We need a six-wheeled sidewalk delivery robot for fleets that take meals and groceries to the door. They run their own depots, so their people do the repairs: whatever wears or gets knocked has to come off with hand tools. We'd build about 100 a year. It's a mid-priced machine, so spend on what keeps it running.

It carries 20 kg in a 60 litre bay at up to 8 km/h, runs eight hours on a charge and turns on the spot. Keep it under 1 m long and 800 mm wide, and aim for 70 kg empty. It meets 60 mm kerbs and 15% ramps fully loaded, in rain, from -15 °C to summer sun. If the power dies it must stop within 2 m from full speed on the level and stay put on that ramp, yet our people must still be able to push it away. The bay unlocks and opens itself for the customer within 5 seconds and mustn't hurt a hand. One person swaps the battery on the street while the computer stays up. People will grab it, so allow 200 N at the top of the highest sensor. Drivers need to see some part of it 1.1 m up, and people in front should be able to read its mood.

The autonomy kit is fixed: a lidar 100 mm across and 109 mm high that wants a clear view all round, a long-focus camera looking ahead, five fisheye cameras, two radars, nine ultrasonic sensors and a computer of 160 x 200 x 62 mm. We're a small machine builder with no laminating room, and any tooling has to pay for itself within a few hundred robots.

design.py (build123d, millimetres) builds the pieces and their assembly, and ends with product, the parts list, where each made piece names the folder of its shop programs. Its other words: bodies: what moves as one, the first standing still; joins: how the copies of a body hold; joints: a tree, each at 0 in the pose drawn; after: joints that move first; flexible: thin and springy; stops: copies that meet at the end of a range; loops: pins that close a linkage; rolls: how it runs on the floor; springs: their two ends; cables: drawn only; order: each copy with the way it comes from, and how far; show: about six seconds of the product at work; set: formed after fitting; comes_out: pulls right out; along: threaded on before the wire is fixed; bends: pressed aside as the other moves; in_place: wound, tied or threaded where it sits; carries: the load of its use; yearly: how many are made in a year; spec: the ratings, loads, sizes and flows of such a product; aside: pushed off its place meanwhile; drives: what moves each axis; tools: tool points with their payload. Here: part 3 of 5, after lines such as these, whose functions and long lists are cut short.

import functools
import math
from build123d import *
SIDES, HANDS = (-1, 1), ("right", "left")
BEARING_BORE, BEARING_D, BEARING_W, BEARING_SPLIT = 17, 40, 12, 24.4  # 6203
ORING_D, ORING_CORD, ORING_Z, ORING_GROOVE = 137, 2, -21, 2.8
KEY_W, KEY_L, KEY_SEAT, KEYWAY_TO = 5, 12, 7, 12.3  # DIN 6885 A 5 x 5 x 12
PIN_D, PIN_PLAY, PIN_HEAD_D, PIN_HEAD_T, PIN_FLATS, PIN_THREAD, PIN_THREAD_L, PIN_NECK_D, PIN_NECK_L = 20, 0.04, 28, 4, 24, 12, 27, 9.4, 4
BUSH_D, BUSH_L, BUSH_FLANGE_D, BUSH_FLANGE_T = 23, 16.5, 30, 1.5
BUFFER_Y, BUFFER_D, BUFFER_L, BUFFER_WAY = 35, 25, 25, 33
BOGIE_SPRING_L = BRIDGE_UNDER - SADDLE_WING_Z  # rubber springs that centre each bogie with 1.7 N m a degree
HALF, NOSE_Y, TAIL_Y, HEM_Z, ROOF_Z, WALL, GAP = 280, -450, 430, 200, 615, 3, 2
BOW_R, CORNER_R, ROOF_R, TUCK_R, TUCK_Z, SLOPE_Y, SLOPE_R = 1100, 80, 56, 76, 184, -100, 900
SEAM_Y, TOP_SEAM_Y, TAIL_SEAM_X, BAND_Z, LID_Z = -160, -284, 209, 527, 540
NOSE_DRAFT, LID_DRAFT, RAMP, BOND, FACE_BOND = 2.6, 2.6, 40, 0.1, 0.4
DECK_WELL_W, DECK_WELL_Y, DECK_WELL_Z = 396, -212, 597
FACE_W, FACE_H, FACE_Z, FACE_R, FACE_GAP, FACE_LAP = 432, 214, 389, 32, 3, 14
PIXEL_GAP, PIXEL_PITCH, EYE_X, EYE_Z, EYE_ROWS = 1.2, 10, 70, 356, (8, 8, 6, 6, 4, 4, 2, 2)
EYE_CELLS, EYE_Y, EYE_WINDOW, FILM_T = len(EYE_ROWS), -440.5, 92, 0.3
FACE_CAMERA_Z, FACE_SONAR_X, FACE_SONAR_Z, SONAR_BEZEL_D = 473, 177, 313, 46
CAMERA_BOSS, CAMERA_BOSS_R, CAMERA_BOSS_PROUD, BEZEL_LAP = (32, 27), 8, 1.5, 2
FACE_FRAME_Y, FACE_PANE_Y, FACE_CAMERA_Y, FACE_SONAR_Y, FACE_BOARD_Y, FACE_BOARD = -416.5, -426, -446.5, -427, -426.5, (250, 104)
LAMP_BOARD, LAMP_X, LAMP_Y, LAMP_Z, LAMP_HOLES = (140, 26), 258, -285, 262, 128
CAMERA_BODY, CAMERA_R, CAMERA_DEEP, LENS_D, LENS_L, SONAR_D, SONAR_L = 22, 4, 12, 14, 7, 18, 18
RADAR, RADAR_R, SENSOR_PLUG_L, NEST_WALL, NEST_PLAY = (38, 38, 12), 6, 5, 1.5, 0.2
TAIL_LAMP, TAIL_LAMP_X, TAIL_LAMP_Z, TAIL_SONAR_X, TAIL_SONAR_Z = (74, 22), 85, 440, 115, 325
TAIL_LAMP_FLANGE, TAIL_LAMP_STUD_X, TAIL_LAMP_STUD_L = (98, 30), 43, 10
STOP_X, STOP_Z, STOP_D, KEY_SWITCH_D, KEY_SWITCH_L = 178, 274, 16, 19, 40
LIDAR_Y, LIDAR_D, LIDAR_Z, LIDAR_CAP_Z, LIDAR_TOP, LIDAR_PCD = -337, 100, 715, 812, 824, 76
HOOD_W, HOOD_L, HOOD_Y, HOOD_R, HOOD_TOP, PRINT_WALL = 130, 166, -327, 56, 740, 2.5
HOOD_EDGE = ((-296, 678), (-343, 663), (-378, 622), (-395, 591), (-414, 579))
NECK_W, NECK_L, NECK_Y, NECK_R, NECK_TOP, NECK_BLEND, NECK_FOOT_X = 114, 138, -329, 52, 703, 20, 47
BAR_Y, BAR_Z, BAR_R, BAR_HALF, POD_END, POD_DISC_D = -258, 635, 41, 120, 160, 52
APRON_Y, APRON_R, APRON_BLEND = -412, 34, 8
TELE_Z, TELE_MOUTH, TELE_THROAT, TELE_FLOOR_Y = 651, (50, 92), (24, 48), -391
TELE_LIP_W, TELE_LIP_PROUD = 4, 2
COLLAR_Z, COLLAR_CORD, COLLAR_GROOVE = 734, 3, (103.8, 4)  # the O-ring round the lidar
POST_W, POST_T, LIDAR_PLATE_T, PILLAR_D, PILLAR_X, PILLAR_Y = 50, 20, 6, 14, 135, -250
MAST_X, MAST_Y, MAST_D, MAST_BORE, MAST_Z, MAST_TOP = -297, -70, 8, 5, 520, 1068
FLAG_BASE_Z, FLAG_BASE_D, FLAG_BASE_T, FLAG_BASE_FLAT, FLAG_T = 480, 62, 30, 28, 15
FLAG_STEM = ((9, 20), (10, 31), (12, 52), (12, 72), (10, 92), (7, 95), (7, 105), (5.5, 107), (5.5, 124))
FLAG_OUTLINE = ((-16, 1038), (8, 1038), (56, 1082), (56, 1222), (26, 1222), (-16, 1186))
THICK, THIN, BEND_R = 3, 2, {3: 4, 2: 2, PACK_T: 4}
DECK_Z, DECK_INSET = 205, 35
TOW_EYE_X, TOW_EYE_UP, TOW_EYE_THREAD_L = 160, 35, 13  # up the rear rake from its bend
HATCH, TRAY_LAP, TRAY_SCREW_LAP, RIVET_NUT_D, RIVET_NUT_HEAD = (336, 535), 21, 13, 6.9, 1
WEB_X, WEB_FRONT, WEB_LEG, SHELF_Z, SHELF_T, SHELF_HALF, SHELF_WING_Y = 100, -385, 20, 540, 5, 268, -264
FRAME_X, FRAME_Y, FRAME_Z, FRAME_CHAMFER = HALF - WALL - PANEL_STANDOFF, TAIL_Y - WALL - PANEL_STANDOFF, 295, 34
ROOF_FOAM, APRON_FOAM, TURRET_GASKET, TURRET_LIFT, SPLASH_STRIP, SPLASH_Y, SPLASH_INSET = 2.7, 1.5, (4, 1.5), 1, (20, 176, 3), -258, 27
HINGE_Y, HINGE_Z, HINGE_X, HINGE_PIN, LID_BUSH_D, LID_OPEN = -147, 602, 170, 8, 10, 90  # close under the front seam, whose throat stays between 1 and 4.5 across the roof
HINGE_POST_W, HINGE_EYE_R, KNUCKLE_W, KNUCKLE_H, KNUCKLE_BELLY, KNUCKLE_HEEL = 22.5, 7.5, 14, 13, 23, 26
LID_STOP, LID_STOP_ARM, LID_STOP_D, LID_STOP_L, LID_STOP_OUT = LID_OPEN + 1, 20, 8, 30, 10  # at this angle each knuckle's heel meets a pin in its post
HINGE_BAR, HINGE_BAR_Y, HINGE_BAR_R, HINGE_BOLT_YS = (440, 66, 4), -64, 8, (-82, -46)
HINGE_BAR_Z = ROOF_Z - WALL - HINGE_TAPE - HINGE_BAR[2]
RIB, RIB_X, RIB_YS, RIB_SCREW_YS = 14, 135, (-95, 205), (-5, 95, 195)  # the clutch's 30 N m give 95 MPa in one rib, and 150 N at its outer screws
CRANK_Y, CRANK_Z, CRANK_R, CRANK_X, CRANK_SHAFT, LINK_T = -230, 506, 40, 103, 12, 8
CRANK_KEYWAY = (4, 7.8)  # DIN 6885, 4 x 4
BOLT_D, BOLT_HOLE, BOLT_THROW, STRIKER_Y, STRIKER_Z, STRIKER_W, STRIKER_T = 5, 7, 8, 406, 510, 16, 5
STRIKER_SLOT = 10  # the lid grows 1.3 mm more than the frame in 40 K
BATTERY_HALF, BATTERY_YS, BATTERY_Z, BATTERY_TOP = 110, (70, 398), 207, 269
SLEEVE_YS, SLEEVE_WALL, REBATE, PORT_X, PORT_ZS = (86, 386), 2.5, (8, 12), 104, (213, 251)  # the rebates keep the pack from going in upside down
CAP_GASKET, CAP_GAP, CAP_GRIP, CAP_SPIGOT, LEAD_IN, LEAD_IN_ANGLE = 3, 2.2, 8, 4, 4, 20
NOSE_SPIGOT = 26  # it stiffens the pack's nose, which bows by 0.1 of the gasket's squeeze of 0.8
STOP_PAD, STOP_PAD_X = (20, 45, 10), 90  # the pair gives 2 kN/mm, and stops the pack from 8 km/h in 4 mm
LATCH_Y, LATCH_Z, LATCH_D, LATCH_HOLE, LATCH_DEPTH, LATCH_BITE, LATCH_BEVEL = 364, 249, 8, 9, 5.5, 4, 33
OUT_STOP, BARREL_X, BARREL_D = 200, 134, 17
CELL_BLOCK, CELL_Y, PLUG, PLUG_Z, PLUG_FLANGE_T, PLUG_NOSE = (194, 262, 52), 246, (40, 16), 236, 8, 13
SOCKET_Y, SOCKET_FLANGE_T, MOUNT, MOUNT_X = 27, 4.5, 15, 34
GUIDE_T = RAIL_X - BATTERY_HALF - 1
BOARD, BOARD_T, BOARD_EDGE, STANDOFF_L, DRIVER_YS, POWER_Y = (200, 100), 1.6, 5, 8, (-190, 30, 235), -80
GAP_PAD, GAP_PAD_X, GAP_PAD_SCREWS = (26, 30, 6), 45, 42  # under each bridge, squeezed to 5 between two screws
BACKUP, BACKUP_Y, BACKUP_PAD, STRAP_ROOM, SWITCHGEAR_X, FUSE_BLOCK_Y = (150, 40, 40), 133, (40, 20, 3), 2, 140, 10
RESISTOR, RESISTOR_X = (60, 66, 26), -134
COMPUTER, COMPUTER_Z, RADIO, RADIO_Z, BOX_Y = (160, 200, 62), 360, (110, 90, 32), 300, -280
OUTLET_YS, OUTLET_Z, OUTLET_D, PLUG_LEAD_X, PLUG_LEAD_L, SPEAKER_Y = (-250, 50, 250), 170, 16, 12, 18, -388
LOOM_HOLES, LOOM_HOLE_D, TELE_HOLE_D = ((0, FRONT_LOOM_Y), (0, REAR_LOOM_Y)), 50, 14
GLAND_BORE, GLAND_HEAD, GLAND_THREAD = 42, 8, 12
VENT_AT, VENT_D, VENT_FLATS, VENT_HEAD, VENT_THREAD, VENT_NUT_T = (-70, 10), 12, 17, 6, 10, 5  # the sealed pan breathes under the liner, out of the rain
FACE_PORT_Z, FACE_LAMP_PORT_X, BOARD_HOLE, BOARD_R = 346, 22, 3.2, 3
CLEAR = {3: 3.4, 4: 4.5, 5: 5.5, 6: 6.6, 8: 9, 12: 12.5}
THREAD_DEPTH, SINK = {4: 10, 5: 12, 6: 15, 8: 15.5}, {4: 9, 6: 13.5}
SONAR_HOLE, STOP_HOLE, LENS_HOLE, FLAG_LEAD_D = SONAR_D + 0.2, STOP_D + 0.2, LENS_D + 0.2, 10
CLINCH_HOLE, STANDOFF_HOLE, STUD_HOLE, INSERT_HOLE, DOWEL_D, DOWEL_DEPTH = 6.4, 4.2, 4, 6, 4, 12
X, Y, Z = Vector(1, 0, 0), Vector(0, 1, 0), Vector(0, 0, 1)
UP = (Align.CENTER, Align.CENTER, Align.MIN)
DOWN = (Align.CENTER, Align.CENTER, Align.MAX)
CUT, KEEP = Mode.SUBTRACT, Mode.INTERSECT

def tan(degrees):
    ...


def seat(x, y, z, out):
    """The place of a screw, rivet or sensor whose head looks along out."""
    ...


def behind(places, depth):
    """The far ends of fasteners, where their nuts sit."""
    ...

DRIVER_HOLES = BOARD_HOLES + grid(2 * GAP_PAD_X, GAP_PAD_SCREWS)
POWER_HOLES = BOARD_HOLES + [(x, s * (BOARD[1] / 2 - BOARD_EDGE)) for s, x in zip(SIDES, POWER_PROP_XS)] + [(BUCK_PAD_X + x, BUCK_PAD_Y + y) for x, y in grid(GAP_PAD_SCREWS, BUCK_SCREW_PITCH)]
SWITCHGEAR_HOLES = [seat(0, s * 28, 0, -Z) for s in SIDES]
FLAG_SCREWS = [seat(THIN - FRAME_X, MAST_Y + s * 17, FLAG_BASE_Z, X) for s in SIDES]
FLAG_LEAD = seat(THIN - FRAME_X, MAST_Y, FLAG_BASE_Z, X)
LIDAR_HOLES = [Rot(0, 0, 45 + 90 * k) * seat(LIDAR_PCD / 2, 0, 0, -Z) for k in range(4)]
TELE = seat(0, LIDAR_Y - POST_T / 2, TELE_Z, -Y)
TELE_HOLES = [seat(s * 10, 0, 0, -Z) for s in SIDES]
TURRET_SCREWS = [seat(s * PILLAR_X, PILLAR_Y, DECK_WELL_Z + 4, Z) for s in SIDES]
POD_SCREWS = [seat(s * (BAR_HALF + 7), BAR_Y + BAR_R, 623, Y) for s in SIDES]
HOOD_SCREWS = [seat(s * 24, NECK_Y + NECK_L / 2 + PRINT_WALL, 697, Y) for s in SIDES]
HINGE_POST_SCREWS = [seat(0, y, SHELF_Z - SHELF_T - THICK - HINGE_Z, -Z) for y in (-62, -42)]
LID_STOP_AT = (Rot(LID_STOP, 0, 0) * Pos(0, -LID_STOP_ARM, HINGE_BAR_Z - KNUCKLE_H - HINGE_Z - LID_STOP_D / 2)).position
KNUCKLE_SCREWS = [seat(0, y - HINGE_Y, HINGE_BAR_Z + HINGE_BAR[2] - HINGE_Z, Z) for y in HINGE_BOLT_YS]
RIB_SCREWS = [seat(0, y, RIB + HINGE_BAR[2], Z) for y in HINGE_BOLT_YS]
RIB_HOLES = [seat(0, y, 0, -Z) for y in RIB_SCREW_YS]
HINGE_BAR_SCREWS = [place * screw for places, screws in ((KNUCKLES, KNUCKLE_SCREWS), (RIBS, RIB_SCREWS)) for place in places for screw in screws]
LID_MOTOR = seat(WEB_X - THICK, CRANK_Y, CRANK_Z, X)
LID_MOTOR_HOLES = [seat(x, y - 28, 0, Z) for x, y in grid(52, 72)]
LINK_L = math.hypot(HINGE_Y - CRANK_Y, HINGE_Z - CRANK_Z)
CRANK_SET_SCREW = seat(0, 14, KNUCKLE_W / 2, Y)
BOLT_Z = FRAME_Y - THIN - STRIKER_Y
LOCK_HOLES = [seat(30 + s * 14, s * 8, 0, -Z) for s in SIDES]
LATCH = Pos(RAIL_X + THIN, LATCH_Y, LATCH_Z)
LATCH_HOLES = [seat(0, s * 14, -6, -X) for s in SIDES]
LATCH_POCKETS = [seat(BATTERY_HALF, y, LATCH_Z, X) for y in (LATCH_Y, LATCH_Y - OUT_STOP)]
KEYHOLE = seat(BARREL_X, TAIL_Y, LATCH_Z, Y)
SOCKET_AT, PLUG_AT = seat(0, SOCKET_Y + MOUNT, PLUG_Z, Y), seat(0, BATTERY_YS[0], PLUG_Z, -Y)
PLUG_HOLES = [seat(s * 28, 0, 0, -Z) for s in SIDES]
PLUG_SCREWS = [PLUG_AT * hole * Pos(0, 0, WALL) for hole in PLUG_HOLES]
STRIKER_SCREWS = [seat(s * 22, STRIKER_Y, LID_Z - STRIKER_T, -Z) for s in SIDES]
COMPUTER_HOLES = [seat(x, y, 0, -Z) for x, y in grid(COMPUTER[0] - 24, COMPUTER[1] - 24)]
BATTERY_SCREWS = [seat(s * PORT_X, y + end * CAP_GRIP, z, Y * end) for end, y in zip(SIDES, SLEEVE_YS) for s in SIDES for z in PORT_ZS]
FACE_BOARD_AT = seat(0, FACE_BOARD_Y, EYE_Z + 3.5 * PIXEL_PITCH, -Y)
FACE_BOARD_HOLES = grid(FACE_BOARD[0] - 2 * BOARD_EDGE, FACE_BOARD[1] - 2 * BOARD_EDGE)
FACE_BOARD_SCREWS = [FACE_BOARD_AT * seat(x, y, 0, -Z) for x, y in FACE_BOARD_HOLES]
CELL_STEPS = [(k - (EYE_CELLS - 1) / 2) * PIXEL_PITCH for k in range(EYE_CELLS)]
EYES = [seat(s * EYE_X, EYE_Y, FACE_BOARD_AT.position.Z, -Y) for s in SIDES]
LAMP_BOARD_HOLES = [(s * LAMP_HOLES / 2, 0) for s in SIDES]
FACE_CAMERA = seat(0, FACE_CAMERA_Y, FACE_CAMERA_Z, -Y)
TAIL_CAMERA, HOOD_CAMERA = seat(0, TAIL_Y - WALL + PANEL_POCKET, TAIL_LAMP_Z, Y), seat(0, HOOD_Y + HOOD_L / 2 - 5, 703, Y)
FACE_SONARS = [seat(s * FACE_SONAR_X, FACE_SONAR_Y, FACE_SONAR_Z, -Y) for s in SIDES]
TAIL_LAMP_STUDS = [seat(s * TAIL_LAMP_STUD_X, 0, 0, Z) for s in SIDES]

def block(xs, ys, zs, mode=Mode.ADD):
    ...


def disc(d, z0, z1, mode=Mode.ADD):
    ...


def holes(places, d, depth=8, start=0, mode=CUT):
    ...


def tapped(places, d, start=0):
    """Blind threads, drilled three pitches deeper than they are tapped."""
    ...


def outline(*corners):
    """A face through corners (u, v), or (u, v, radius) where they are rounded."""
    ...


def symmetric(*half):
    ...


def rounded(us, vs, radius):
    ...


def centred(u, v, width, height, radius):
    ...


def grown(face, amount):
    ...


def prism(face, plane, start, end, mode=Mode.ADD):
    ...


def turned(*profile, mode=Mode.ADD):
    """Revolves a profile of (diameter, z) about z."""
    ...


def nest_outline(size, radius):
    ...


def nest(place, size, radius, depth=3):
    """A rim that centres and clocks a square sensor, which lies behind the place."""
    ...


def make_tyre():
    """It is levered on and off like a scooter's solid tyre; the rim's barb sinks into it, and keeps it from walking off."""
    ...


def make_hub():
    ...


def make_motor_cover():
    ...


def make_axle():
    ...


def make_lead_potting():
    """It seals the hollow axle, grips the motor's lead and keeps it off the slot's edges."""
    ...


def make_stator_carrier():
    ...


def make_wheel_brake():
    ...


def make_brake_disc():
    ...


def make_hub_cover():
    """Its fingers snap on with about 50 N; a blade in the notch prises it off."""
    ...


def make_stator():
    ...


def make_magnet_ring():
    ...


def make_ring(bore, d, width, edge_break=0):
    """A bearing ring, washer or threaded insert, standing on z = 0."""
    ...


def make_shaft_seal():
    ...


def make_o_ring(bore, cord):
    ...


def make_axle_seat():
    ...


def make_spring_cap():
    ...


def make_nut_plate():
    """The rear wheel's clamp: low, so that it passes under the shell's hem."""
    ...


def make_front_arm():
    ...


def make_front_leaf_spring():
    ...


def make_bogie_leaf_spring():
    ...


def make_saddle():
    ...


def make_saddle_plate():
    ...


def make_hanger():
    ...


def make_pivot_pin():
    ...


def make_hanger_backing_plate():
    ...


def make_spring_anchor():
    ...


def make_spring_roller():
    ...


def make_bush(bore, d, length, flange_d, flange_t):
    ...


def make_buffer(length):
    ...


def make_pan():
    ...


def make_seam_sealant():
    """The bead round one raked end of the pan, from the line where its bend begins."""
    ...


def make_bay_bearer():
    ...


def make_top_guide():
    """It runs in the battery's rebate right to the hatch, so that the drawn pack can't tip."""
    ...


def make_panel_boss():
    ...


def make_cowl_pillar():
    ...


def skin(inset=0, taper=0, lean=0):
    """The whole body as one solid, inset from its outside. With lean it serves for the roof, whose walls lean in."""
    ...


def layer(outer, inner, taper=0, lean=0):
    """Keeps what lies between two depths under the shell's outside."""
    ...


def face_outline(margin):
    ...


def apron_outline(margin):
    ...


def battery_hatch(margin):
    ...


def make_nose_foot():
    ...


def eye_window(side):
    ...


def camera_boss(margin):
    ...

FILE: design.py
def make_face_frame():
    """The black plate behind the pane, which laps the nose from inside."""
    with BuildPart() as frame:
        prism(face_outline(FACE_LAP), Plane.XZ, -FACE_FRAME_Y, 460)
        layer(WALL + FACE_BOND, 2 * WALL + FACE_BOND, NOSE_DRAFT)
        for opening in (*map(eye_window, SIDES), camera_boss(BEZEL_LAP + 0.5)):
            prism(opening, Plane.XZ, -FACE_FRAME_Y, 460, CUT)
        holes(FACE_SONARS, SONAR_BEZEL_D + BEZEL_LAP + 1, 60, -30)
    return frame.part


def make_glazing_tape():
    with BuildPart() as ring:
        prism(face_outline(FACE_LAP), Plane.XZ, -FACE_FRAME_Y, 460)
        prism(face_outline(-FACE_LAP / 2), Plane.XZ, 380, 460, CUT)
        layer(WALL, WALL + FACE_BOND, NOSE_DRAFT)
    return ring.part


def bow(inset, mode):
    """The face's bow, inset from the outside."""
    with Locations((0, NOSE_Y + BOW_R, FACE_Z)):
        Cylinder(BOW_R - inset, 2 * FACE_H, mode=mode)


def make_eye_grid():
    """It carries the face board, and gives each LED a cell of its own."""
    back, field, depth = 2 * WALL + FACE_BOND, EYE_CELLS * PIXEL_PITCH + PIXEL_GAP, FACE_BOARD_Y - BOARD_T - 0.3 - EYE_Y
    with BuildPart() as grid_plate:
        prism(centred(0, FACE_BOARD_AT.position.Z, *FACE_BOARD, 4), Plane.XZ, 420, 460)
        bow(back + 3.5, CUT)
        holes(FACE_BOARD_SCREWS, 8, 20, BOARD_T, Mode.ADD)
        holes([seat(s * 13, FACE_BOARD_Y, FACE_PORT_Z, Y) for s in SIDES], 6, 20, BOARD_T + BOND, Mode.ADD)  # they back the board at its plugs
        bow(back, KEEP)
        with Locations(*EYES):
            Box(field, field, depth, align=DOWN)
            Box(field, field, depth, align=UP, mode=CUT)
            with GridLocations(PIXEL_PITCH, PIXEL_PITCH, EYE_CELLS, EYE_CELLS):
                Box(PIXEL_PITCH - PIXEL_GAP - 0.6, PIXEL_PITCH - PIXEL_GAP - 0.6, depth, align=DOWN, mode=CUT)
        holes(FACE_BOARD_SCREWS, 2.3, 9, BOARD_T)
    return grid_plate.part


def make_eye_film():
    with BuildPart() as film:
        with BuildSketch():
            for v, lit in zip(CELL_STEPS, EYE_ROWS):
                with Locations((0, v)):
                    Rectangle((lit - 1) * PIXEL_PITCH, FILM_T)
                    with GridLocations(PIXEL_PITCH, 0, lit, 1):
                        Rectangle(PIXEL_PITCH - PIXEL_GAP, PIXEL_PITCH - PIXEL_GAP)
            with GridLocations(PIXEL_PITCH, 0, 2, 1):
                Rectangle(FILM_T, (EYE_CELLS - 1) * PIXEL_PITCH)
        extrude(amount=FILM_T)
    return film.part


def make_camera_bezel():
    back = -FACE_CAMERA_Y - WALL
    with BuildPart() as bezel:
        prism(camera_boss(BEZEL_LAP), Plane.XZ, back, -NOSE_Y)
        bow(WALL, KEEP)
        prism(camera_boss(-0.2), Plane.XZ, back, CAMERA_BOSS_PROUD - NOSE_Y)
        fillet(bezel.edges().group_by(Axis.Y)[0], CAMERA_BOSS_PROUD)
        prism(nest_outline(CAMERA_BODY, CAMERA_R), Plane(FACE_CAMERA), -WALL, 0, CUT)
        holes([FACE_CAMERA], LENS_D + 0.4, 20, -10)
    return bezel.part


def make_sonar_bezel():
    """A funnel in the face's pane, with a flat floor for the sensor."""
    place = FACE_SONARS[1]
    with BuildPart() as bezel:
        holes([place], SONAR_BEZEL_D + BEZEL_LAP, 30, WALL - 30, Mode.ADD)
        bow(WALL, KEEP)
        holes([place], SONAR_BEZEL_D - 0.4, 30, WALL - 30, Mode.ADD)
        bow(0, KEEP)
        with Locations(place):
            Cone(SONAR_D / 2 + 3, SONAR_BEZEL_D / 2 - 1.5, 14, align=UP, mode=CUT)
        holes([place], SONAR_D + 0.4, 20, -10)
    return bezel.part


# Turret and flag


def bar_section(inset):
    """The crossbar from the side: round, on a foot."""
    with BuildSketch() as sketch:
        with Locations((BAR_Y, BAR_Z)):
            Circle(BAR_R - inset)
        add(outline((TOP_SEAM_Y + 2 + inset, LID_Z), (BAR_Y + BAR_R - inset, LID_Z), (BAR_Y + BAR_R - inset, BAR_Z), (TOP_SEAM_Y + 2 + inset, BAR_Z)))
    return sketch.sketch


@functools.cache
def neck(inset):
    """The neck, flowing into the crossbar."""
    with BuildPart() as body:
        with Locations(Location((0, BAR_Y, BAR_Z), (0, 90, 0))):
            Cylinder(BAR_R - inset, 2 * (BAR_HALF - inset))
        prism(centred(0, NECK_Y, NECK_W - 2 * inset, NECK_L - 2 * inset, NECK_R - inset), Plane.XY, LID_Z, NECK_TOP + inset)
        fillet([e for e in body.edges(Select.NEW) if e.geom_type not in (GeomType.LINE, GeomType.CIRCLE) or abs(e.center().Z - BAR_Z) < BAR_R + 1], NECK_BLEND + inset)
        block((inset - BAR_HALF, BAR_HALF - inset), (TOP_SEAM_Y + 2 + inset, BAR_Y + BAR_R - inset - 0.5), (LID_Z, BAR_Z))
    return body.part


def make_turret_base():
    with BuildPart() as apron:
        prism(apron_outline(0), Plane.XY, LID_Z, ROOF_Z)
        add(skin(0, NOSE_DRAFT), mode=KEEP)
        prism(centred(0, NECK_Y, NECK_W, NECK_L, NECK_R), Plane.XY, LID_Z, ROOF_Z)
        fillet([e for e in apron.edges(Select.NEW) if LID_Z + 1 < e.bounding_box().min.Z and e.bounding_box().max.Z < ROOF_Z - 1], APRON_BLEND)
    with BuildPart() as base:
        add(neck(0))
        block((-HALF, HALF), (TOP_SEAM_Y + 1, 0), (BAND_Z, DECK_WELL_Z), CUT)
        add(apron.part.split(Plane.XZ.offset(-TOP_SEAM_Y - 1)))
        add(neck(PRINT_WALL), mode=CUT)
        add(skin(WALL, NOSE_DRAFT).split(Plane.XZ.offset(-TOP_SEAM_Y - 2)), mode=CUT)
        block((-TELE_MOUTH[0] / 2 - 4, TELE_MOUTH[0] / 2 + 4), (NOSE_Y, LIDAR_Y), (TELE_Z - TELE_MOUTH[1] / 2, HOOD_TOP), CUT)
        block((-14, 14), (LIDAR_Y, 0), (HOOD_CAMERA.position.Z - 14, HOOD_TOP), CUT)
        for s in SIDES:
            block((s * (BAR_HALF - 1), s * (PILLAR_X + 7)), (PILLAR_Y - 12, PILLAR_Y + 12), (DECK_WELL_Z, DECK_WELL_Z + 4))
            block((s * (BAR_HALF - 1), s * (BAR_HALF + 12)), (BAR_Y + BAR_R - 14, BAR_Y + BAR_R - PRINT_WALL), (618, 628))
            nest(seat(s * BAR_HALF, BAR_Y, BAR_Z, -X * s), RADAR[0], RADAR_R)
        block((-BAR_HALF, BAR_HALF), (TOP_SEAM_Y + GAP, 0), (DECK_WELL_Z, DECK_WELL_Z + TURRET_LIFT), CUT)  # for the gasket
        holes(HOOD_SCREWS, 9, 10, PRINT_WALL, Mode.ADD)
        holes(HOOD_SCREWS + POD_SCREWS, 2.3, 9, PRINT_WALL)
        holes(TURRET_SCREWS, CLEAR[5])
        holes([seat(s * BAR_HALF, BAR_Y, BAR_Z, X * s) for s in SIDES], 16, PRINT_WALL)
    return base.part


def make_turret_gasket():
    (width, height), ys = TURRET_GASKET, (TOP_SEAM_Y + GAP, BAR_Y + BAR_R - 0.5)
    with BuildPart() as gasket:
        block((-BAR_HALF, BAR_HALF), ys, (0, height))
        block((width - BAR_HALF, BAR_HALF - width), (ys[0] + width, ys[1] - width), (0, height), CUT)
        block((width - NECK_FOOT_X, NECK_FOOT_X - width), (TOP_SEAM_Y, BAR_Y), (0, height), CUT)
    return gasket.part


def hood_body(inset):
    lip_y = HOOD_Y - HOOD_L / 2 - TELE_LIP_PROUD
    with BuildPart() as body:
        prism(centred(0, HOOD_Y, HOOD_W - 2 * inset, HOOD_L - 2 * inset, HOOD_R - inset), Plane.XY, LID_Z, HOOD_TOP - inset)
        chamfer(body.edges().group_by(Axis.Z)[-1], 12.5 - 0.4 * inset, 20 - 0.7 * inset, reference=body.faces().sort_by(Axis.Z)[-1])
        fillet(body.edges().filter_by_position(Axis.Z, HOOD_TOP - 22, HOOD_TOP - 19), 16 - inset)
        if not inset:
            extrude(Plane.XZ.offset(-lip_y) * centred(0, TELE_Z, *(size + 2 * TELE_LIP_W for size in TELE_MOUTH), 15 + TELE_LIP_W), amount=-10, taper=-25)
        loft([Plane.XZ.offset(-y) * centred(0, TELE_Z, w + 2 * inset, h + 3 * inset, r + inset)
              for y, (w, h), r in ((TELE_FLOOR_Y + inset, TELE_THROAT, 9), (lip_y, TELE_MOUTH, 15))], mode=CUT)
        if not inset:
            fillet(body.edges().group_by(Axis.Y)[0], TELE_LIP_PROUD)
    return body.part


def make_turret_hood():
    with BuildPart() as hood:
        add(hood_body(0))
        add(hood_body(PRINT_WALL), mode=CUT)
        holes(HOOD_SCREWS, 11, 12.5, PRINT_WALL - 12.5, Mode.ADD)
        holes([HOOD_CAMERA], CAMERA_BODY, 3.5, -3.5, Mode.ADD)
        nest(HOOD_CAMERA, CAMERA_BODY, CAMERA_R)
        with Locations((0, LIDAR_Y, COLLAR_Z)):
            Cylinder(COLLAR_GROOVE[0] / 2 + 1.6, COLLAR_GROOVE[1] + 3.6)
            Cylinder(COLLAR_GROOVE[0] / 2, COLLAR_GROOVE[1], mode=CUT)
        with BuildSketch(Plane.YZ):
            with BuildLine():
                Spline(*HOOD_EDGE, tangents=((-1, 0), (-1, -0.2)))
                Polyline(HOOD_EDGE[-1], (HOOD_EDGE[-1][0], BAND_Z), (SEAM_Y, BAND_Z), (SEAM_Y, HOOD_EDGE[0][1]), HOOD_EDGE[0])
            make_face()
        extrude(amount=HOOD_W, both=True, mode=CUT)
        with BuildSketch(Plane.YZ), Locations((BAR_Y, BAR_Z)):
            Circle(BAR_R + 4)
        extrude(amount=HOOD_W, both=True, mode=CUT)
        holes(HOOD_SCREWS, 6.5, 30, -30)
        holes(HOOD_SCREWS, 3.2, PRINT_WALL)
        holes([HOOD_CAMERA], LENS_D + 0.4, 8, -8)
        holes([seat(0, TELE_FLOOR_Y, TELE_Z, -Y)], 17, 4)
        holes([seat(0, LIDAR_Y, HOOD_TOP, Z)], LIDAR_D + 1, 10)
    return hood.part


def pod(side):
    with BuildPart() as part:
        for inset, mode in ((0, Mode.ADD), (PRINT_WALL, CUT)):
            with BuildPart(mode=mode) as cup:
                prism(bar_section(inset), Plane.YZ, side * (BAR_HALF + 1), side * (POD_END - 2 - inset))
                with BuildSketch(Plane.XY.offset(BAR_Z)):
                    add(outline((0, BAR_Y), (side * (POD_END - 2 - inset), BAR_Y), (side * (POD_END - 2 - inset), BAR_Y + BAR_R - 8 - inset / 2, 4), (side * (POD_END - 50 - inset), BAR_Y + BAR_R + 40), (0, BAR_Y + BAR_R + 40)))
                revolve(axis=Axis((0, BAR_Y, BAR_Z), X), mode=KEEP)
        with BuildPart() as radome:
            with Locations(seat(side * (POD_END - 3), BAR_Y, BAR_Z + 2, X * side)):
                Cylinder(POD_DISC_D / 2, 4, align=UP)
            fillet(radome.edges().filter_by(GeomType.CIRCLE).sort_by(Axis((0, 0, 0), X * side))[-1], 2)
        block((-HALF, HALF), (NOSE_Y, 0), (BAND_Z, DECK_WELL_Z + 0.4), CUT)
        holes(POD_SCREWS, 3.2, PRINT_WALL)
    return part.part


def make_right_pod():
    return pod(-1)


def make_left_pod():
    return pod(1)

def make_flag_base():
    with BuildPart() as stem:
        turned((0, FLAG_STEM[0][1]), *((2 * r, z) for r, z in FLAG_STEM), (0, FLAG_STEM[-1][1]))
    with BuildPart() as base:
        with Locations(seat(-HALF, MAST_Y, FLAG_BASE_Z, -X)):
            Cylinder(FLAG_BASE_D / 2, FLAG_BASE_T, align=UP)
        fillet(base.edges().filter_by(GeomType.CIRCLE).sort_by(Axis.X)[0], 2.5)
        block((-2 * HALF, 0), (NOSE_Y, TAIL_Y), (0, FLAG_BASE_Z - FLAG_BASE_FLAT), CUT)
        with Locations((MAST_X, MAST_Y, FLAG_BASE_Z)):
            add(stem.part)
            disc(MAST_D + 0.2, MAST_Z - FLAG_BASE_Z, FLAG_STEM[-1][1], CUT)
            disc(MAST_BORE + 1, 0, MAST_Z - FLAG_BASE_Z, CUT)
        holes([FLAG_LEAD], 16, 38)
        holes(FLAG_SCREWS, INSERT_HOLE, 27)
    return base.part


def make_flag_backing_plate():
    with BuildPart() as spacer:
        prism(centred(MAST_Y, FLAG_BASE_Z, 60, 44, 12), Plane.YZ, WALL - HALF, -FRAME_X)
        holes(FLAG_SCREWS, CLEAR[5] + 0.3, 20)
        holes([FLAG_LEAD], FLAG_LEAD_D, 20)
    return spacer.part


def make_flag():
    with BuildPart() as flag:
        prism(outline(*((y, z - MAST_TOP, 8) for y, z in FLAG_OUTLINE)), Plane.YZ, -FLAG_T / 2, FLAG_T / 2)
        fillet(flag.edges().group_by(Axis.X)[0] + flag.edges().group_by(Axis.X)[-1], 3)
        disc(MAST_D + 0.2, FLAG_OUTLINE[0][1] - MAST_TOP, 0, CUT)
        disc(6.4, 0, 102, CUT)
    return flag.part


# Lid gear


def hinge_post_outline():
    """Its foot stands on the shelf, where the line of the link's thrust meets it; its back sheds rain aft, into the gutter."""
    foot, eye = SHELF_Z - HINGE_Z, HINGE_EYE_R
    return outline((-72, foot), (-29, foot), (28, -21, 10), (4, eye, eye - 0.1), (-eye, eye, eye - 0.1), (-eye, -30, 7), (-72, -26, 4))


def make_hinge_post():
    with BuildPart() as post:
        prism(hinge_post_outline(), Plane.YZ, -HINGE_POST_W / 2, HINGE_POST_W / 2)
        Cylinder(LID_BUSH_D / 2, HINGE_POST_W, rotation=(0, 90, 0), mode=CUT)
        with Locations(LID_STOP_AT):
            Cylinder(LID_STOP_D / 2, HINGE_POST_W, rotation=(0, 90, 0), mode=CUT)
        chamfer([e for e in post.edges().filter_by(GeomType.CIRCLE) if e.is_closed], 0.4)
        tapped(HINGE_POST_SCREWS, 6, SHELF_T + THICK)
    return post.part


def knuckle_outline(drop):
    """An arm from the hinge bar to an eye that lies drop under the hinge's axis. An eye on the axis has a heel, whose hollow sheds rain behind the bulkhead."""
    top, tail, r = HINGE_BAR_Z - HINGE_Z, HINGE_BOLT_YS[1] + 10 - HINGE_Y, HINGE_EYE_R
    under, belly = top - KNUCKLE_H, top - KNUCKLE_BELLY
    if drop:
        eye = ((-9, top, 9), (-9, -drop - 9, 8), (9, -drop - 9, 8), (9, under, 12))
    else:
        eye = ((24, top, 12), (4, r, 6), (-4, r, 6), (-10, 1, 9), (-KNUCKLE_HEEL, top, 3), (-KNUCKLE_HEEL, under, 3), (10, under, 12), (35, belly, 12), (80, belly, 12), (92, under, 12))
    return outline((tail, under, 3), (tail, top), *eye)


def knuckle(drop):
    with BuildPart() as arm:
        prism(knuckle_outline(drop), Plane.YZ, -KNUCKLE_W / 2, KNUCKLE_W / 2)
        holes([seat(KNUCKLE_W / 2, 0, -drop, X)], 6, KNUCKLE_W)
        holes(KNUCKLE_SCREWS if drop else KNUCKLE_SCREWS[1:], 4, 20)
        if not drop:
            tapped(KNUCKLE_SCREWS[:1], 4, HINGE_BAR[2])
    return arm.part


def make_hinge_knuckle():
    return knuckle(0)


def make_lid_lever():
    return knuckle(CRANK_R)


def make_hinge_bar():
    with BuildPart() as bar:
        prism(centred(0, HINGE_BAR_Y, *HINGE_BAR[:2], HINGE_BAR_R), Plane.XY, HINGE_BAR_Z, HINGE_BAR_Z + HINGE_BAR[2])
        with Locations(*HINGE_BAR_SCREWS):
            CounterSinkHole(CLEAR[4] / 2, SINK[4] / 2, counter_sink_angle=90)
    return bar.part


def make_lid_rib():
    """It leads the hinge bar's torque into the sandwich of skin, core and lining."""
    with BuildPart() as rib:
        block((-RIB / 2, RIB / 2), RIB_YS, (0, RIB))
        holes(RIB_SCREWS, 4, RIB, HINGE_BAR[2])
        holes(RIB_HOLES, 5, RIB)
    return rib.part


def crank_outline():
    return symmetric((8, -CRANK_R - 9, 8), (15, 14, 9))


def make_crank():
    with BuildPart() as crank:
        prism(crank_outline(), Plane.XY, 0, KNUCKLE_W)
        disc(CRANK_SHAFT, 0, KNUCKLE_W, CUT)
        chamfer([e for e in crank.edges().filter_by(GeomType.CIRCLE) if e.is_closed], 0.4)
        block((-CRANK_KEYWAY[0] / 2, CRANK_KEYWAY[0] / 2), (0, CRANK_KEYWAY[1]), (0, KNUCKLE_W), CUT)
        holes([seat(0, -CRANK_R, KNUCKLE_W, Z)], 6, KNUCKLE_W)
        holes([CRANK_SET_SCREW], 4, 7)
    return crank.part


def make_link():
    with BuildPart() as link:
        with BuildSketch():
            with Locations((LINK_L / 2, 0)):
                SlotCenterToCenter(LINK_L, 19)
                with GridLocations(LINK_L, 0, 2, 1):
                    Circle(LID_BUSH_D / 2, mode=CUT)
        extrude(amount=LINK_T)
    return link.part


def striker_outline():
    return symmetric((STRIKER_T / 2, STRIKER_Z - 7, 1.5), (STRIKER_T / 2, LID_Z - STRIKER_T, 4.5), (30, LID_Z - STRIKER_T, 1.5), (30, LID_Z))


def striker_eye():
    with BuildSketch() as sketch, Locations((STRIKER_Y, STRIKER_Z)):
        SlotOverall(STRIKER_SLOT, BOLT_HOLE)
    return sketch.sketch


def make_striker():
    with BuildPart() as striker:
        prism(striker_outline(), Plane.XZ, -STRIKER_Y - STRIKER_W / 2, STRIKER_W / 2 - STRIKER_Y)
        prism(striker_eye(), Plane.YZ, -STRIKER_T, STRIKER_T, CUT)
        holes(STRIKER_SCREWS, CLEAR[5])
    return striker.part


def make_striker_block():
    """It leads the striker's pull into the lid's rear wall."""
    foot = LID_Z + WALL
    with BuildPart() as part:
        prism(outline((STRIKER_Y - 10, foot), (TAIL_Y, foot), (TAIL_Y, foot + 36), (TAIL_Y - 14, foot + 36), (STRIKER_Y - 10, foot + 13)), Plane.YZ, -40, 40)
        add(skin(WALL + BOND, 0, LID_DRAFT), mode=KEEP)
        holes(STRIKER_SCREWS, INSERT_HOLE, 11, STRIKER_T + WALL)
    return part.part


# Battery

LEDGE_TOP, PORT_INSIDE = BATTERY_TOP - REBATE[1], BATTERY_HALF - REBATE[0] - SLEEVE_WALL
SLEEVE_INSIDE = ((PORT_INSIDE, BATTERY_Z + SLEEVE_WALL, 2), (PORT_INSIDE, PORT_ZS[0] + 5, 3), (BATTERY_HALF - SLEEVE_WALL, PORT_ZS[0] + 5, 3),
                 (BATTERY_HALF - SLEEVE_WALL, LATCH_Z - 7, 3), (PORT_INSIDE, LATCH_Z - 7, 3), (PORT_INSIDE, BATTERY_TOP - SLEEVE_WALL, 2))


def sleeve_outside(inset=0):
    """The corners of the left half of the battery's section."""
    side, neck_x = BATTERY_HALF - inset, BATTERY_HALF - REBATE[0] - inset
    return (side, BATTERY_Z + inset, 3), (side, LEDGE_TOP - inset, 2), (neck_x, LEDGE_TOP - inset, 1), (neck_x, BATTERY_TOP - inset, 3)


def sleeve_section(outside, front, back):
    prism(outside, Plane.XZ, -back, -front)
    prism(symmetric(*SLEEVE_INSIDE), Plane.XZ, -back, -front, CUT)


def make_battery_sleeve():
    """The lock's bolt drops into one blind pocket at home, and into the other as an out-stop."""
    with BuildPart() as sleeve:
        sleeve_section(symmetric(*sleeve_outside()), *SLEEVE_YS)
        tapped(BATTERY_SCREWS, 4, CAP_GRIP)
        holes(LATCH_POCKETS, LATCH_HOLE, LATCH_DEPTH)
        with Locations(*behind(LATCH_POCKETS, LATCH_DEPTH)):
            Cone(LATCH_HOLE / 2, 0.2, 2.6, align=UP, mode=CUT)
    return sleeve.part


def make_battery_gasket():
    """A band of soft closed-cell foam inside the screws, squeezed by a quarter with 0.1 MPa."""
    with BuildPart() as gasket:
        sleeve_section(grown(symmetric(*SLEEVE_INSIDE), SLEEVE_WALL), SLEEVE_YS[0] - CAP_GASKET, SLEEVE_YS[0])
    return gasket.part


def cap_lands(front, back):
    """An end cap's four feet on the sleeve: they take the screws' pull and the stop's push, and set the gasket's squeeze."""
    with BuildPart() as lands:
        for s in SIDES:
            for zs in ((BATTERY_Z, PORT_ZS[0] + 2), (PORT_ZS[1] - 6, LEDGE_TOP)):
                block((s * (PORT_X - 1.5), s * BATTERY_HALF), (front, back), zs)
        prism(symmetric(*sleeve_outside()), Plane.XZ, -back, -front, KEEP)
    return lands.part


def cap_spigot(face_y, tip_y, floor_y):
    """An end cap's spigot in the sleeve, the hollow in it, and its screws' holes."""
    for inset, y, mode in ((0.3, face_y, Mode.ADD), (0.3 + PRINT_WALL, floor_y, CUT)):
        section = rounded((inset - PORT_INSIDE, PORT_INSIDE - inset), (BATTERY_Z + SLEEVE_WALL + inset, BATTERY_TOP - SLEEVE_WALL - inset), 3)
        prism(section, Plane.XZ, *sorted((-y, -tip_y)), mode)
    holes(BATTERY_SCREWS, CLEAR[4], CAP_GRIP)
    holes(BATTERY_SCREWS, 7.6, 50, -50)


def make_battery_nose():
    face_y, knee = SLEEVE_YS[0] - CAP_GAP, BATTERY_YS[0] + LEAD_IN / tan(LEAD_IN_ANGLE)
    with BuildPart() as cap:
        loft([Plane.XZ.offset(-y) * symmetric(*sleeve_outside(inset)) for y, inset in ((BATTERY_YS[0], LEAD_IN), (knee, 0))], ruled=True)
        prism(symmetric(*sleeve_outside()), Plane.XZ, -face_y, -knee)
        add(cap_lands(face_y, SLEEVE_YS[0]))
        cap_spigot(face_y, SLEEVE_YS[0] + NOSE_SPIGOT, BATTERY_YS[0] + WALL)
        for s in SIDES:  # solid behind the stop's pads
            block((s * (STOP_PAD_X - STOP_PAD[0] / 2), s * (PORT_INSIDE - PRINT_WALL)), (BATTERY_YS[0] + WALL, face_y), (BATTERY_Z + 2 * SLEEVE_WALL, BATTERY_TOP - 2 * SLEEVE_WALL))
        prism(centred(0, 0, PLUG[0] + 0.4, PLUG[1] + 0.4, 2), Plane(PLUG_AT), -WALL, 0, CUT)
        holes(PLUG_SCREWS, CLEAR[4])
    return cap.part


def make_battery_bezel():
    face_y, grip = SLEEVE_YS[1] + CAP_GAP, BATTERY_YS[1] + 4
    with BuildPart() as bezel:
        prism(symmetric(*sleeve_outside()), Plane.XZ, -TAIL_Y, -face_y)
        prism(battery_hatch(0), Plane.XZ, -TAIL_Y - 9, 6 - TAIL_Y)
        add(skin(), mode=KEEP)
        add(cap_lands(SLEEVE_YS[1], face_y))
        cap_spigot(face_y, SLEEVE_YS[1] - CAP_SPIGOT, grip - WALL)
        prism(outline((TAIL_Y + 1, 228), (TAIL_Y + 1, 252), (TAIL_Y - 8, 252), (TAIL_Y - 8, 265, 5), (grip, 265, 5), (grip, 228, 5)), Plane.YZ, -70, 70, CUT)
    return bezel.part


# Bought parts


def hex_socket(across, z0, z1):
    with BuildSketch(Plane.XY.offset(z0)) as socket:
        RegularPolygon(across / 2, 6, major_radius=False)
    extrude(socket.sketch, amount=z1 - z0, mode=CUT)


def make_cap_screw(d, length):  # ISO 4762
    head, key = {4: (7, 3), 6: (10, 5), 8: (13, 6)}[d]
    with BuildPart() as screw:
        turned((0, -length), (d - 1, -length), (d, 0.5 - length), (d, 0), (head, 0), (head, 0.9 * d), (head - 0.2 * d, d), (0, d))
        hex_socket(key, 0.45 * d, d)
    return screw.part


def make_button_screw(d, length):  # ISO 7380
    head, key = {3: (5.7, 2), 4: (7.6, 2.5), 5: (9.5, 3), 6: (10.5, 4), 8: (14, 5)}[d]
    with BuildPart() as screw:
        turned((0, -length), (d - 0.8, -length), (d, 0.4 - length), (d, 0), (head, 0), (head, 0.1 * d), (0.8 * head, 0.36 * d), (0.48 * head, 0.55 * d), (0, 0.55 * d))
        hex_socket(key, 0.2 * d, d)
    return screw.part


def make_countersunk_screw(d, length):  # ISO 10642
    with BuildPart() as screw:
        turned((0, -length), (d - 0.8, -length), (d, 0.4 - length), (d, -0.62 * d), (2.24 * d, 0), (0, 0))
        hex_socket({4: 2.5, 6: 4}[d], -0.44 * d, 0)
    return screw.part


def make_tapping_screw():  # ISO 7049, 2.9 x 9.5
    with BuildPart() as screw:
        turned((0, -9.5), (0.6, -9.5), (2.9, -7.2), (2.9, 0), (5.5, 0), (5.5, 1.4), (3.6, 2.4), (0, 2.4))
        with Locations((0, 0, 2.4)), PolarLocations(0, 2, angular_range=180):
            Box(3, 0.7, 2.6, mode=CUT)
    return screw.part


def make_set_screw():  # ISO 4026, M4 x 6
    with BuildPart() as screw:
        turned((0, -6), (2.5, -6), (4, -5.25), (4, 0), (0, 0))
        hex_socket(2, -2.5, 0)
    return screw.part


def make_shoulder_screw(length):  # ISO 7379, 8 with M6
    with BuildPart() as screw:
        turned((0, -11), (5, -11), (6, -10.5), (6, 0), (HINGE_PIN - 0.02, 0), (HINGE_PIN - 0.02, length), (13, length), (13, length + 5.5), (0, length + 5.5))
        hex_socket(4, length + 2.2, length + 5.5)
    return screw.part


def make_nut(d, across, height, collar=0):
    with BuildPart() as nut:
        with BuildSketch():
            RegularPolygon(across / 2, 6, major_radius=False)
        extrude(amount=height)
        if collar:
            disc(across - 1.5, height, height + collar)
        disc(d, 0, height + collar, CUT)
    return nut.part


def make_insert():
    with BuildPart() as insert:
        turned((5, -8), (INSERT_HOLE, -8), (INSERT_HOLE, 0), (5, 0))
    return insert.part


def make_standoff():
    with BuildPart() as standoff:
        disc(STANDOFF_HOLE, 0, STANDOFF_L)
        disc(3, STANDOFF_L - 4, STANDOFF_L, CUT)
    return standoff.part


def make_clinch_stud():
    with BuildPart() as part:
        disc(STUD_HOLE, 0, 12)
    return part.part


def make_tow_eye():  # DIN 580, M8
    with BuildPart() as eye:
        turned((0, -TOW_EYE_THREAD_L), (6.5, -TOW_EYE_THREAD_L), (8, 0.75 - TOW_EYE_THREAD_L), (8, 0), (20, 0), (20, 2.7), (19.6, 2.7), (4.48, 6), (0, 6))
        with Locations(Location((0, 0, 18), (90, 0, 0))):
            Torus(14, 4)
    return eye.part


def make_clinch_nut():
    with BuildPart() as nut:
        turned((5, -0.9), (CLINCH_HOLE, -0.9), (CLINCH_HOLE, 0), (8.7, 0), (8.7, 2), (5, 2))
    return nut.part


def make_rivet(grip):
    with BuildPart() as rivet:
        turned((0, 2), (5, 2), (9.5, 0.7), (9.5, 0), (4.8, 0), (4.8, -grip), (7, -grip), (7, -grip - 2), (4.8, -grip - 4), (0, -grip - 4))
    return rivet.part


def make_rod(d, length):
    with BuildPart() as rod:
        disc(d, 0, length)
        chamfer(rod.edges().filter_by(GeomType.CIRCLE), 0.4)
    return rod.part


def make_key():
    with BuildPart() as key:
        with BuildSketch(Plane.XZ):
            SlotOverall(KEY_L, KEY_W, rotation=90)
        extrude(amount=-KEY_W)
    return key.part


def make_rivet_nut():
    top = RIVET_NUT_HEAD + THICK
    with BuildPart() as nut:
        turned((5.2, 0), (10, 0), (10, RIVET_NUT_HEAD), (RIVET_NUT_D, RIVET_NUT_HEAD), (RIVET_NUT_D, top), (9, top), (9, top + 1), (RIVET_NUT_D, top + 1.5), (RIVET_NUT_D, 17), (0, 17), (0, 15),
               (5, 15), (5, 5.5), (5.2, 5.5))
    return nut.part


def plug_key(play):
    with BuildSketch() as sketch:
        Circle(5.5 + play)
        with Locations((5, 0)):
            Rectangle(3.6 + play, 3 + play)
    return sketch.sketch


def make_motor_socket():
    with BuildPart() as socket:
        turned((0, -14), (OUTLET_D, -14), (OUTLET_D, 0), (21, 0), (21, 3), (0, 3))
        prism(plug_key(0.1), Plane.XY, -6, 3, CUT)
    return socket.part


def make_motor_plug():
    with BuildPart() as plug:
        turned((0, 3), (19, 3), (19, 7), (16, 7), (16, 19, 2), (0, 19))
        prism(plug_key(0), Plane.XY, -6, 3)
        with Locations(seat(0, 0, PLUG_LEAD_X, X)):
            Cylinder(4, PLUG_LEAD_L, align=UP)
    return plug.part


def make_gland():
    with BuildPart() as gland:
        add(make_nut(GLAND_BORE, 55, GLAND_HEAD))
        disc(LOOM_HOLE_D, -GLAND_THREAD, 0)
        disc(GLAND_BORE, -GLAND_THREAD, 0, CUT)
    return gland.part


def make_vent():
    with BuildPart() as vent:
        add(make_nut(VENT_D, VENT_FLATS, VENT_HEAD))
        disc(VENT_D, -VENT_THREAD, VENT_HEAD)
        disc(7, -VENT_THREAD, VENT_HEAD / 2, CUT)
    return vent.part


def make_case(size, radius, screw_holes=()):
    """A bought box, pad or cell pack that stands on z = 0."""
    with BuildPart() as case:
        prism(centred(0, 0, *size[:2], radius), Plane.XY, 0, size[2])
        if screw_holes:
            holes(screw_holes, 4)
    return case.part


def make_backup_battery():
    with BuildPart() as pack:
        Box(*BACKUP, align=UP)
        fillet(pack.edges().filter_by(Axis.X), 9)
    return pack.part


def make_computer():
    with BuildPart() as computer:
        add(make_case(COMPUTER, 6, COMPUTER_HOLES))
        with Locations((0, 0, COMPUTER[2])), GridLocations(12, 0, 12, 1):
            Box(8, COMPUTER[1], 32, mode=CUT)
        with Locations((0, -COMPUTER[1] / 2, 22)), GridLocations(22, 0, 6, 1):
            Box(16, 10, 14)
    return computer.part


def make_contactor():
    with BuildPart() as contactor:
        add(make_case((44, 68, 9), 8, SWITCHGEAR_HOLES))
        disc(42, 9, 52)
        with Locations((0, 0, 52)), GridLocations(0, 20, 1, 2):
            Cylinder(4, 8, align=UP)
    return contactor.part


def make_fuse_holder():
    with BuildPart() as holder:
        add(make_case((30, 72, 12), 5, SWITCHGEAR_HOLES))
        block((-11, 11), (-24, 24), (12, 30))
    return holder.part


def make_fuse_block():
    with BuildPart() as holder:
        add(make_case((44, 72, 12), 5, SWITCHGEAR_HOLES))
        block((-20, 20), (-24, 24), (12, 30))
    return holder.part


def make_brake_resistor():
    with BuildPart() as resistor:
        add(make_case((*RESISTOR[:2], 9), 3, SWITCHGEAR_HOLES))
        prism(centred(0, 0, RESISTOR[0] - 4, 46, 3), Plane.XY, 9, RESISTOR[2])
        with Locations((0, 0, RESISTOR[2])), GridLocations(12, 0, 2, 1):
            Box(3, 48, 8, mode=CUT)
    return resistor.part


def make_battery_plug():
    with BuildPart() as plug:
        prism(centred(0, 0, *PLUG, 2), Plane.XY, -14, PLUG_FLANGE_T + PLUG_NOSE)
        chamfer(plug.edges().group_by(Axis.Z)[-1], 1.5)
        prism(centred(0, 0, 68, 24, 4), Plane.XY, 0, PLUG_FLANGE_T)
        holes(PLUG_HOLES, 4, PLUG_FLANGE_T - 1)
    return plug.part


def make_battery_socket():
    """Its funnel and the plug's chamfer gather 3 mm each way, and the plug goes 12 deep, 1 short of its floor."""
    mouth = BATTERY_YS[0] - PLUG_FLANGE_T - 1 - SOCKET_AT.position.Y
    with BuildPart() as socket:
        prism(centred(0, 0, *PLUG, 2), Plane.XY, -14, 0)
        prism(centred(0, 0, 2 * MOUNT_X + 16, 24, 4), Plane.XY, 0, SOCKET_FLANGE_T)
        prism(centred(0, 0, PLUG[0] + 8, PLUG[1] + 8, 4), Plane.XY, 0, mouth)
        prism(centred(0, 0, PLUG[0] + 0.3, PLUG[1] + 0.3, 2), Plane.XY, mouth - PLUG_NOSE, mouth, CUT)
        chamfer(socket.faces().sort_by(Axis.Z)[-1].inner_wires()[0].edges(), 1.5)
        with GridLocations(2 * MOUNT_X, 0, 2, 1):
            Hole(CLEAR[4] / 2)
    return socket.part


def make_socket_mount():
    with BuildPart() as mount:
        disc(MOUNT, 0, MOUNT)
        disc(4, -10, 0)
        disc(4, MOUNT - 4.5, MOUNT, CUT)
    return mount.part


def sensor_plug(depth):
    """The keyed, sealed plug on a sensor's back, which ends at depth."""
    prism(plug_key(0), Plane.XY, -depth, SENSOR_PLUG_L - depth)


def make_radar():
    with BuildPart() as radar:
        add(make_case(RADAR, RADAR_R))
        sensor_plug(SENSOR_PLUG_L)
    return radar.part


def make_camera():
    with BuildPart() as camera:
        prism(centred(0, 0, CAMERA_BODY, CAMERA_BODY, CAMERA_R), Plane.XY, SENSOR_PLUG_L - CAMERA_DEEP, 0)
        sensor_plug(CAMERA_DEEP)
        disc(LENS_D, 0, LENS_L)  # over an M12 x 0.5 lens mount
        fillet(camera.edges().sort_by(Axis.Z)[-1], 3)
    return camera.part


def make_tele_camera():
    with BuildPart() as camera:
        add(make_case((30, 30, 22), 3, TELE_HOLES))
        disc(19, 22, TELE.position.Y - TELE_FLOOR_Y - PRINT_WALL - 0.5)
    return camera.part


def make_sonar():
    with BuildPart() as sonar:
        turned((0, SENSOR_PLUG_L - SONAR_L), (SONAR_D, SENSOR_PLUG_L - SONAR_L), (SONAR_D, 0), (23, 0), (21, 2.5), (15, 2.5), (15, 2), (0, 2))
        sensor_plug(SONAR_L)
    return sonar.part


def make_lidar():
    with BuildPart() as lidar:
        disc(LIDAR_D - 1, 0, LIDAR_CAP_Z - LIDAR_Z)
        holes(LIDAR_HOLES, 4)
    return lidar.part


def make_lidar_cap():
    with BuildPart() as cap:
        disc(LIDAR_D, 0, LIDAR_TOP - LIDAR_CAP_Z)
        fillet(cap.edges().sort_by(Axis.Z)[-1], 2)
    return cap.part


def make_tail_lamp():
    with BuildPart() as lamp:
        prism(centred(0, 0, *TAIL_LAMP_FLANGE, 12), Plane.XY, 0, 3)
        chamfer(lamp.edges().group_by(Axis.Z)[-1], 1.5)
        prism(centred(0, 0, TAIL_LAMP[0] - 0.6, TAIL_LAMP[1] - 0.6, 8), Plane.XY, SENSOR_PLUG_L - 12, 0)
        sensor_plug(12)
        holes(TAIL_LAMP_STUDS, 4, TAIL_LAMP_STUD_L, mode=Mode.ADD)
    return lamp.part


def make_stop_button():
    with BuildPart() as button:
        turned((0, -30), (STOP_D - 1, -30), (STOP_D - 1, -12), (STOP_D, -12), (STOP_D, 0), (22, 0), (22, 4), (14, 4), (14, 9), (30, 9), (30, 18, 4), (0, 19))
    return button.part


def make_key_switch():
    with BuildPart() as switch:
        turned((0, -KEY_SWITCH_L), (KEY_SWITCH_D - 1.5, -KEY_SWITCH_L), (KEY_SWITCH_D - 1.5, -14), (KEY_SWITCH_D, -14), (KEY_SWITCH_D, 0), (24, 0), (22, 3), (0, 3))
        prism(centred(0, 0, 2, 9, 0.5), Plane.XY, -12, 3, CUT)
    return switch.part


def make_speaker():
    with BuildPart() as speaker:
        turned((34, 0), (40, 0), (40, 3), (24, 7), (22, 14), (0, 14), (0, 4), (12, 4))
    return speaker.part


def make_lid_motor():
    with BuildPart() as motor:
        prism(rounded((-32, 32), (-70, 18), 8), Plane.XY, -42, 0)
        disc(20, 0, THICK)
        with Locations(seat(10, -70, -21, -Y)):
            Cylinder(20, 72, align=UP)
        disc(CRANK_SHAFT + 0.04, -30, THICK, CUT)
        holes(LID_MOTOR_HOLES, 4)
    return motor.part


def make_lid_motor_shaft():
    start = CRANK_X - LID_MOTOR.position.X
    with BuildPart() as shaft:
        disc(CRANK_SHAFT - 0.02, -30, start + KNUCKLE_W)
        block((-2, 2), (0, 7.5), (start + 1, start + KNUCKLE_W - 1))
    return shaft.part


def make_lock():
    with BuildPart() as lock:
        block((0, 54), (-14, 14), (0, 2 * BOLT_Z))
        holes([seat(0, 0, BOLT_Z, -X)], BOLT_D + 0.1, 20 + BOLT_THROW)
        holes(LOCK_HOLES, 4)
    return lock.part


def make_lock_plunger():
    with BuildPart() as bolt:
        turned((0, 0), (BOLT_D, 0), (BOLT_D, 30), (BOLT_D - 3, 33), (0, 33))
    return bolt.part


def make_battery_lock():
    barrel = LATCH.inverse() * KEYHOLE
    with BuildPart() as lock:
        block((0, 30), (-20, 28), (-12, 10))
        holes([barrel], BARREL_D, TAIL_Y - LATCH_Y - 28, mode=Mode.ADD)
        prism(centred(0, 0, 2, 9, 0.5), Plane(barrel), -20, 0, CUT)
        holes([seat(0, 0, 0, -X)], LATCH_D + 0.1, 16 + BOLT_THROW)
        holes(LATCH_HOLES, 4)
    return lock.part


def make_battery_latch():
    """Its bevel looks aft, so that a pack is pushed home without the key."""
    tip = BATTERY_HALF - LATCH_BITE - LATCH.position.X
    with BuildPart() as bolt:
        holes([seat(16, 0, 0, X)], LATCH_D, 16 - tip, mode=Mode.ADD)
        prism(outline((tip, 0.3 - LATCH_D / 2), (tip + (1.5 * LATCH_D - 0.3) * tan(LATCH_BEVEL), LATCH_D), (tip, LATCH_D)), Plane.XY, -LATCH_D, LATCH_D, CUT)
    return bolt.part


def make_board(size, screw_holes):
    with BuildPart() as board:
        with BuildSketch():
            RectangleRounded(*size, BOARD_R)
            with Locations(*screw_holes):
                Circle(BOARD_HOLE / 2, mode=CUT)
        extrude(amount=BOARD_T)
    return board.part


def make_wheel_driver_board():
    return make_board(BOARD, DRIVER_HOLES)


def make_power_board():
    return make_board(BOARD, POWER_HOLES)


def make_face_board():
    return make_board(FACE_BOARD, FACE_BOARD_HOLES)


def make_lamp_board():
    return make_board(LAMP_BOARD, LAMP_BOARD_HOLES)


if __name__ == "__main__":
    tyre, hub, motor_cover, hub_cover, axle, carrier = make_tyre(), make_hub(), make_motor_cover(), make_hub_cover(), make_axle(), make_stator_carrier()
    stator, magnet_ring, shaft_seal, o_ring, key = make_stator(), make_magnet_ring(), make_shaft_seal(), make_o_ring(ORING_D, ORING_CORD), make_key()
    inner_ring, outer_ring = make_ring(BEARING_BORE, BEARING_SPLIT, BEARING_W), make_ring(BEARING_SPLIT + 0.1, BEARING_D, BEARING_W, 0.3)
    axle_seat, spring_cap, saddle, spring_plate, hanger, pivot_pin = make_axle_seat(), make_spring_cap(), make_saddle(), make_saddle_plate(), make_hanger(), make_pivot_pin()
    front_arm, front_leaf, bogie_leaf, anchor, roller, buffer = make_front_arm(), make_front_leaf_spring(), make_bogie_leaf_spring(), make_spring_anchor(), make_spring_roller(), make_buffer(BUFFER_L)
    nut_plate, backing_plate, bogie_spring, brake, brake_disc = make_nut_plate(), make_hanger_backing_plate(), make_buffer(BOGIE_SPRING_L), make_wheel_brake(), make_brake_disc()
    pivot_bush, lid_bush = make_bush(PIN_D, BUSH_D, BUSH_L, BUSH_FLANGE_D, BUSH_FLANGE_T), make_bush(HINGE_PIN, LID_BUSH_D, 7.5, 15, 1)
    boss, pillar, bearer, nose_foot, hinge_post, hinge_knuckle = make_panel_boss(), make_cowl_pillar(), make_bay_bearer(), make_nose_foot(), make_hinge_post(), make_hinge_knuckle()
    camera, sonar, sonar_bezel, tail_lamp, eye_film = make_camera(), make_sonar(), make_sonar_bezel(), make_tail_lamp(), make_eye_film()
    lid_rib, stop_pad, clinch_stud, tow_eye, m8_nut = make_lid_rib(), make_case(STOP_PAD, 2), make_clinch_stud(), make_tow_eye(), make_nut(8, 13, 6.8, 2.4)
    driver, lamp_board, motor_socket, motor_plug, socket_nut, resistor = make_wheel_driver_board(), make_lamp_board(), make_motor_socket(), make_motor_plug(), make_nut(OUTLET_D, 20, 4), make_brake_resistor()
    gland, gland_insert, gland_nut, splash_strip = make_gland(), make_rod(GLAND_BORE, GLAND_HEAD), make_nut(LOOM_HOLE_D, 60, 6), make_case(SPLASH_STRIP, 2)
    top_guide, battery_gasket, mount, m4_nut = make_top_guide(), make_battery_gasket(), make_socket_mount(), make_nut(4, 7, 3.2, 1.8)
    radar, gap_pad, slide_strip = make_radar(), make_case(GAP_PAD, 2), make_case((20, 310, BATTERY_Z - DECK_Z), 3)
    sealant, potting, rivet_nut = make_seam_sealant(), make_lead_potting(), make_rivet_nut()
    m4_seal, m5_seal, m6_washer, guide_strip = make_ring(4.3, 9, 0.8), make_ring(5.3, 10, 1), make_ring(6.4, 12, 1.6), make_case((310, 20, GUIDE_T), 3)
    m8x20, m8x16, m6x25, m5x16, m4x10 = (make_button_screw(*size) for size in ((8, 20), (8, 16), (6, 25), (5, 16), (4, 10)))
    m8x40, hinge_screw, m6x16, m4x25, m4x20, m4x16 = (make_cap_screw(*size) for size in ((8, 40), (6, 20), (6, 16), (4, 25), (4, 20), (4, 16)))
    m6x20, m5x25, m5x20, m5x12, m5x10 = (make_button_screw(*size) for size in ((6, 20), (5, 25), (5, 20), (5, 12), (5, 10)))
    m5x8, m4x12, m4x8, m3x5 = (make_button_screw(*size) for size in ((5, 8), (4, 12), (4, 8), (3, 5)))
    sunk_m4, sunk_m6, tapping, hinge_pin, link_pin = make_countersunk_screw(4, 12), make_countersunk_screw(6, 16), make_tapping_screw(), make_shoulder_screw(25), make_shoulder_screw(10)
    clinch_nut, pivot_nut, standoff, insert, dowel = make_clinch_nut(), make_nut(PIN_THREAD, 18, 10.8, 3.6), make_standoff(), make_insert(), make_rod(4, 12)
    rivet, long_rivet, shelf_rivet = (make_rivet(grip) for grip in (THICK + THIN, 2 * THICK, SHELF_T + THICK))
    lid_stop_pin = make_rod(LID_STOP_D, LID_STOP_L)
    assembly = Compound(children=[
        Location() * make_pan(),  # Pan-1
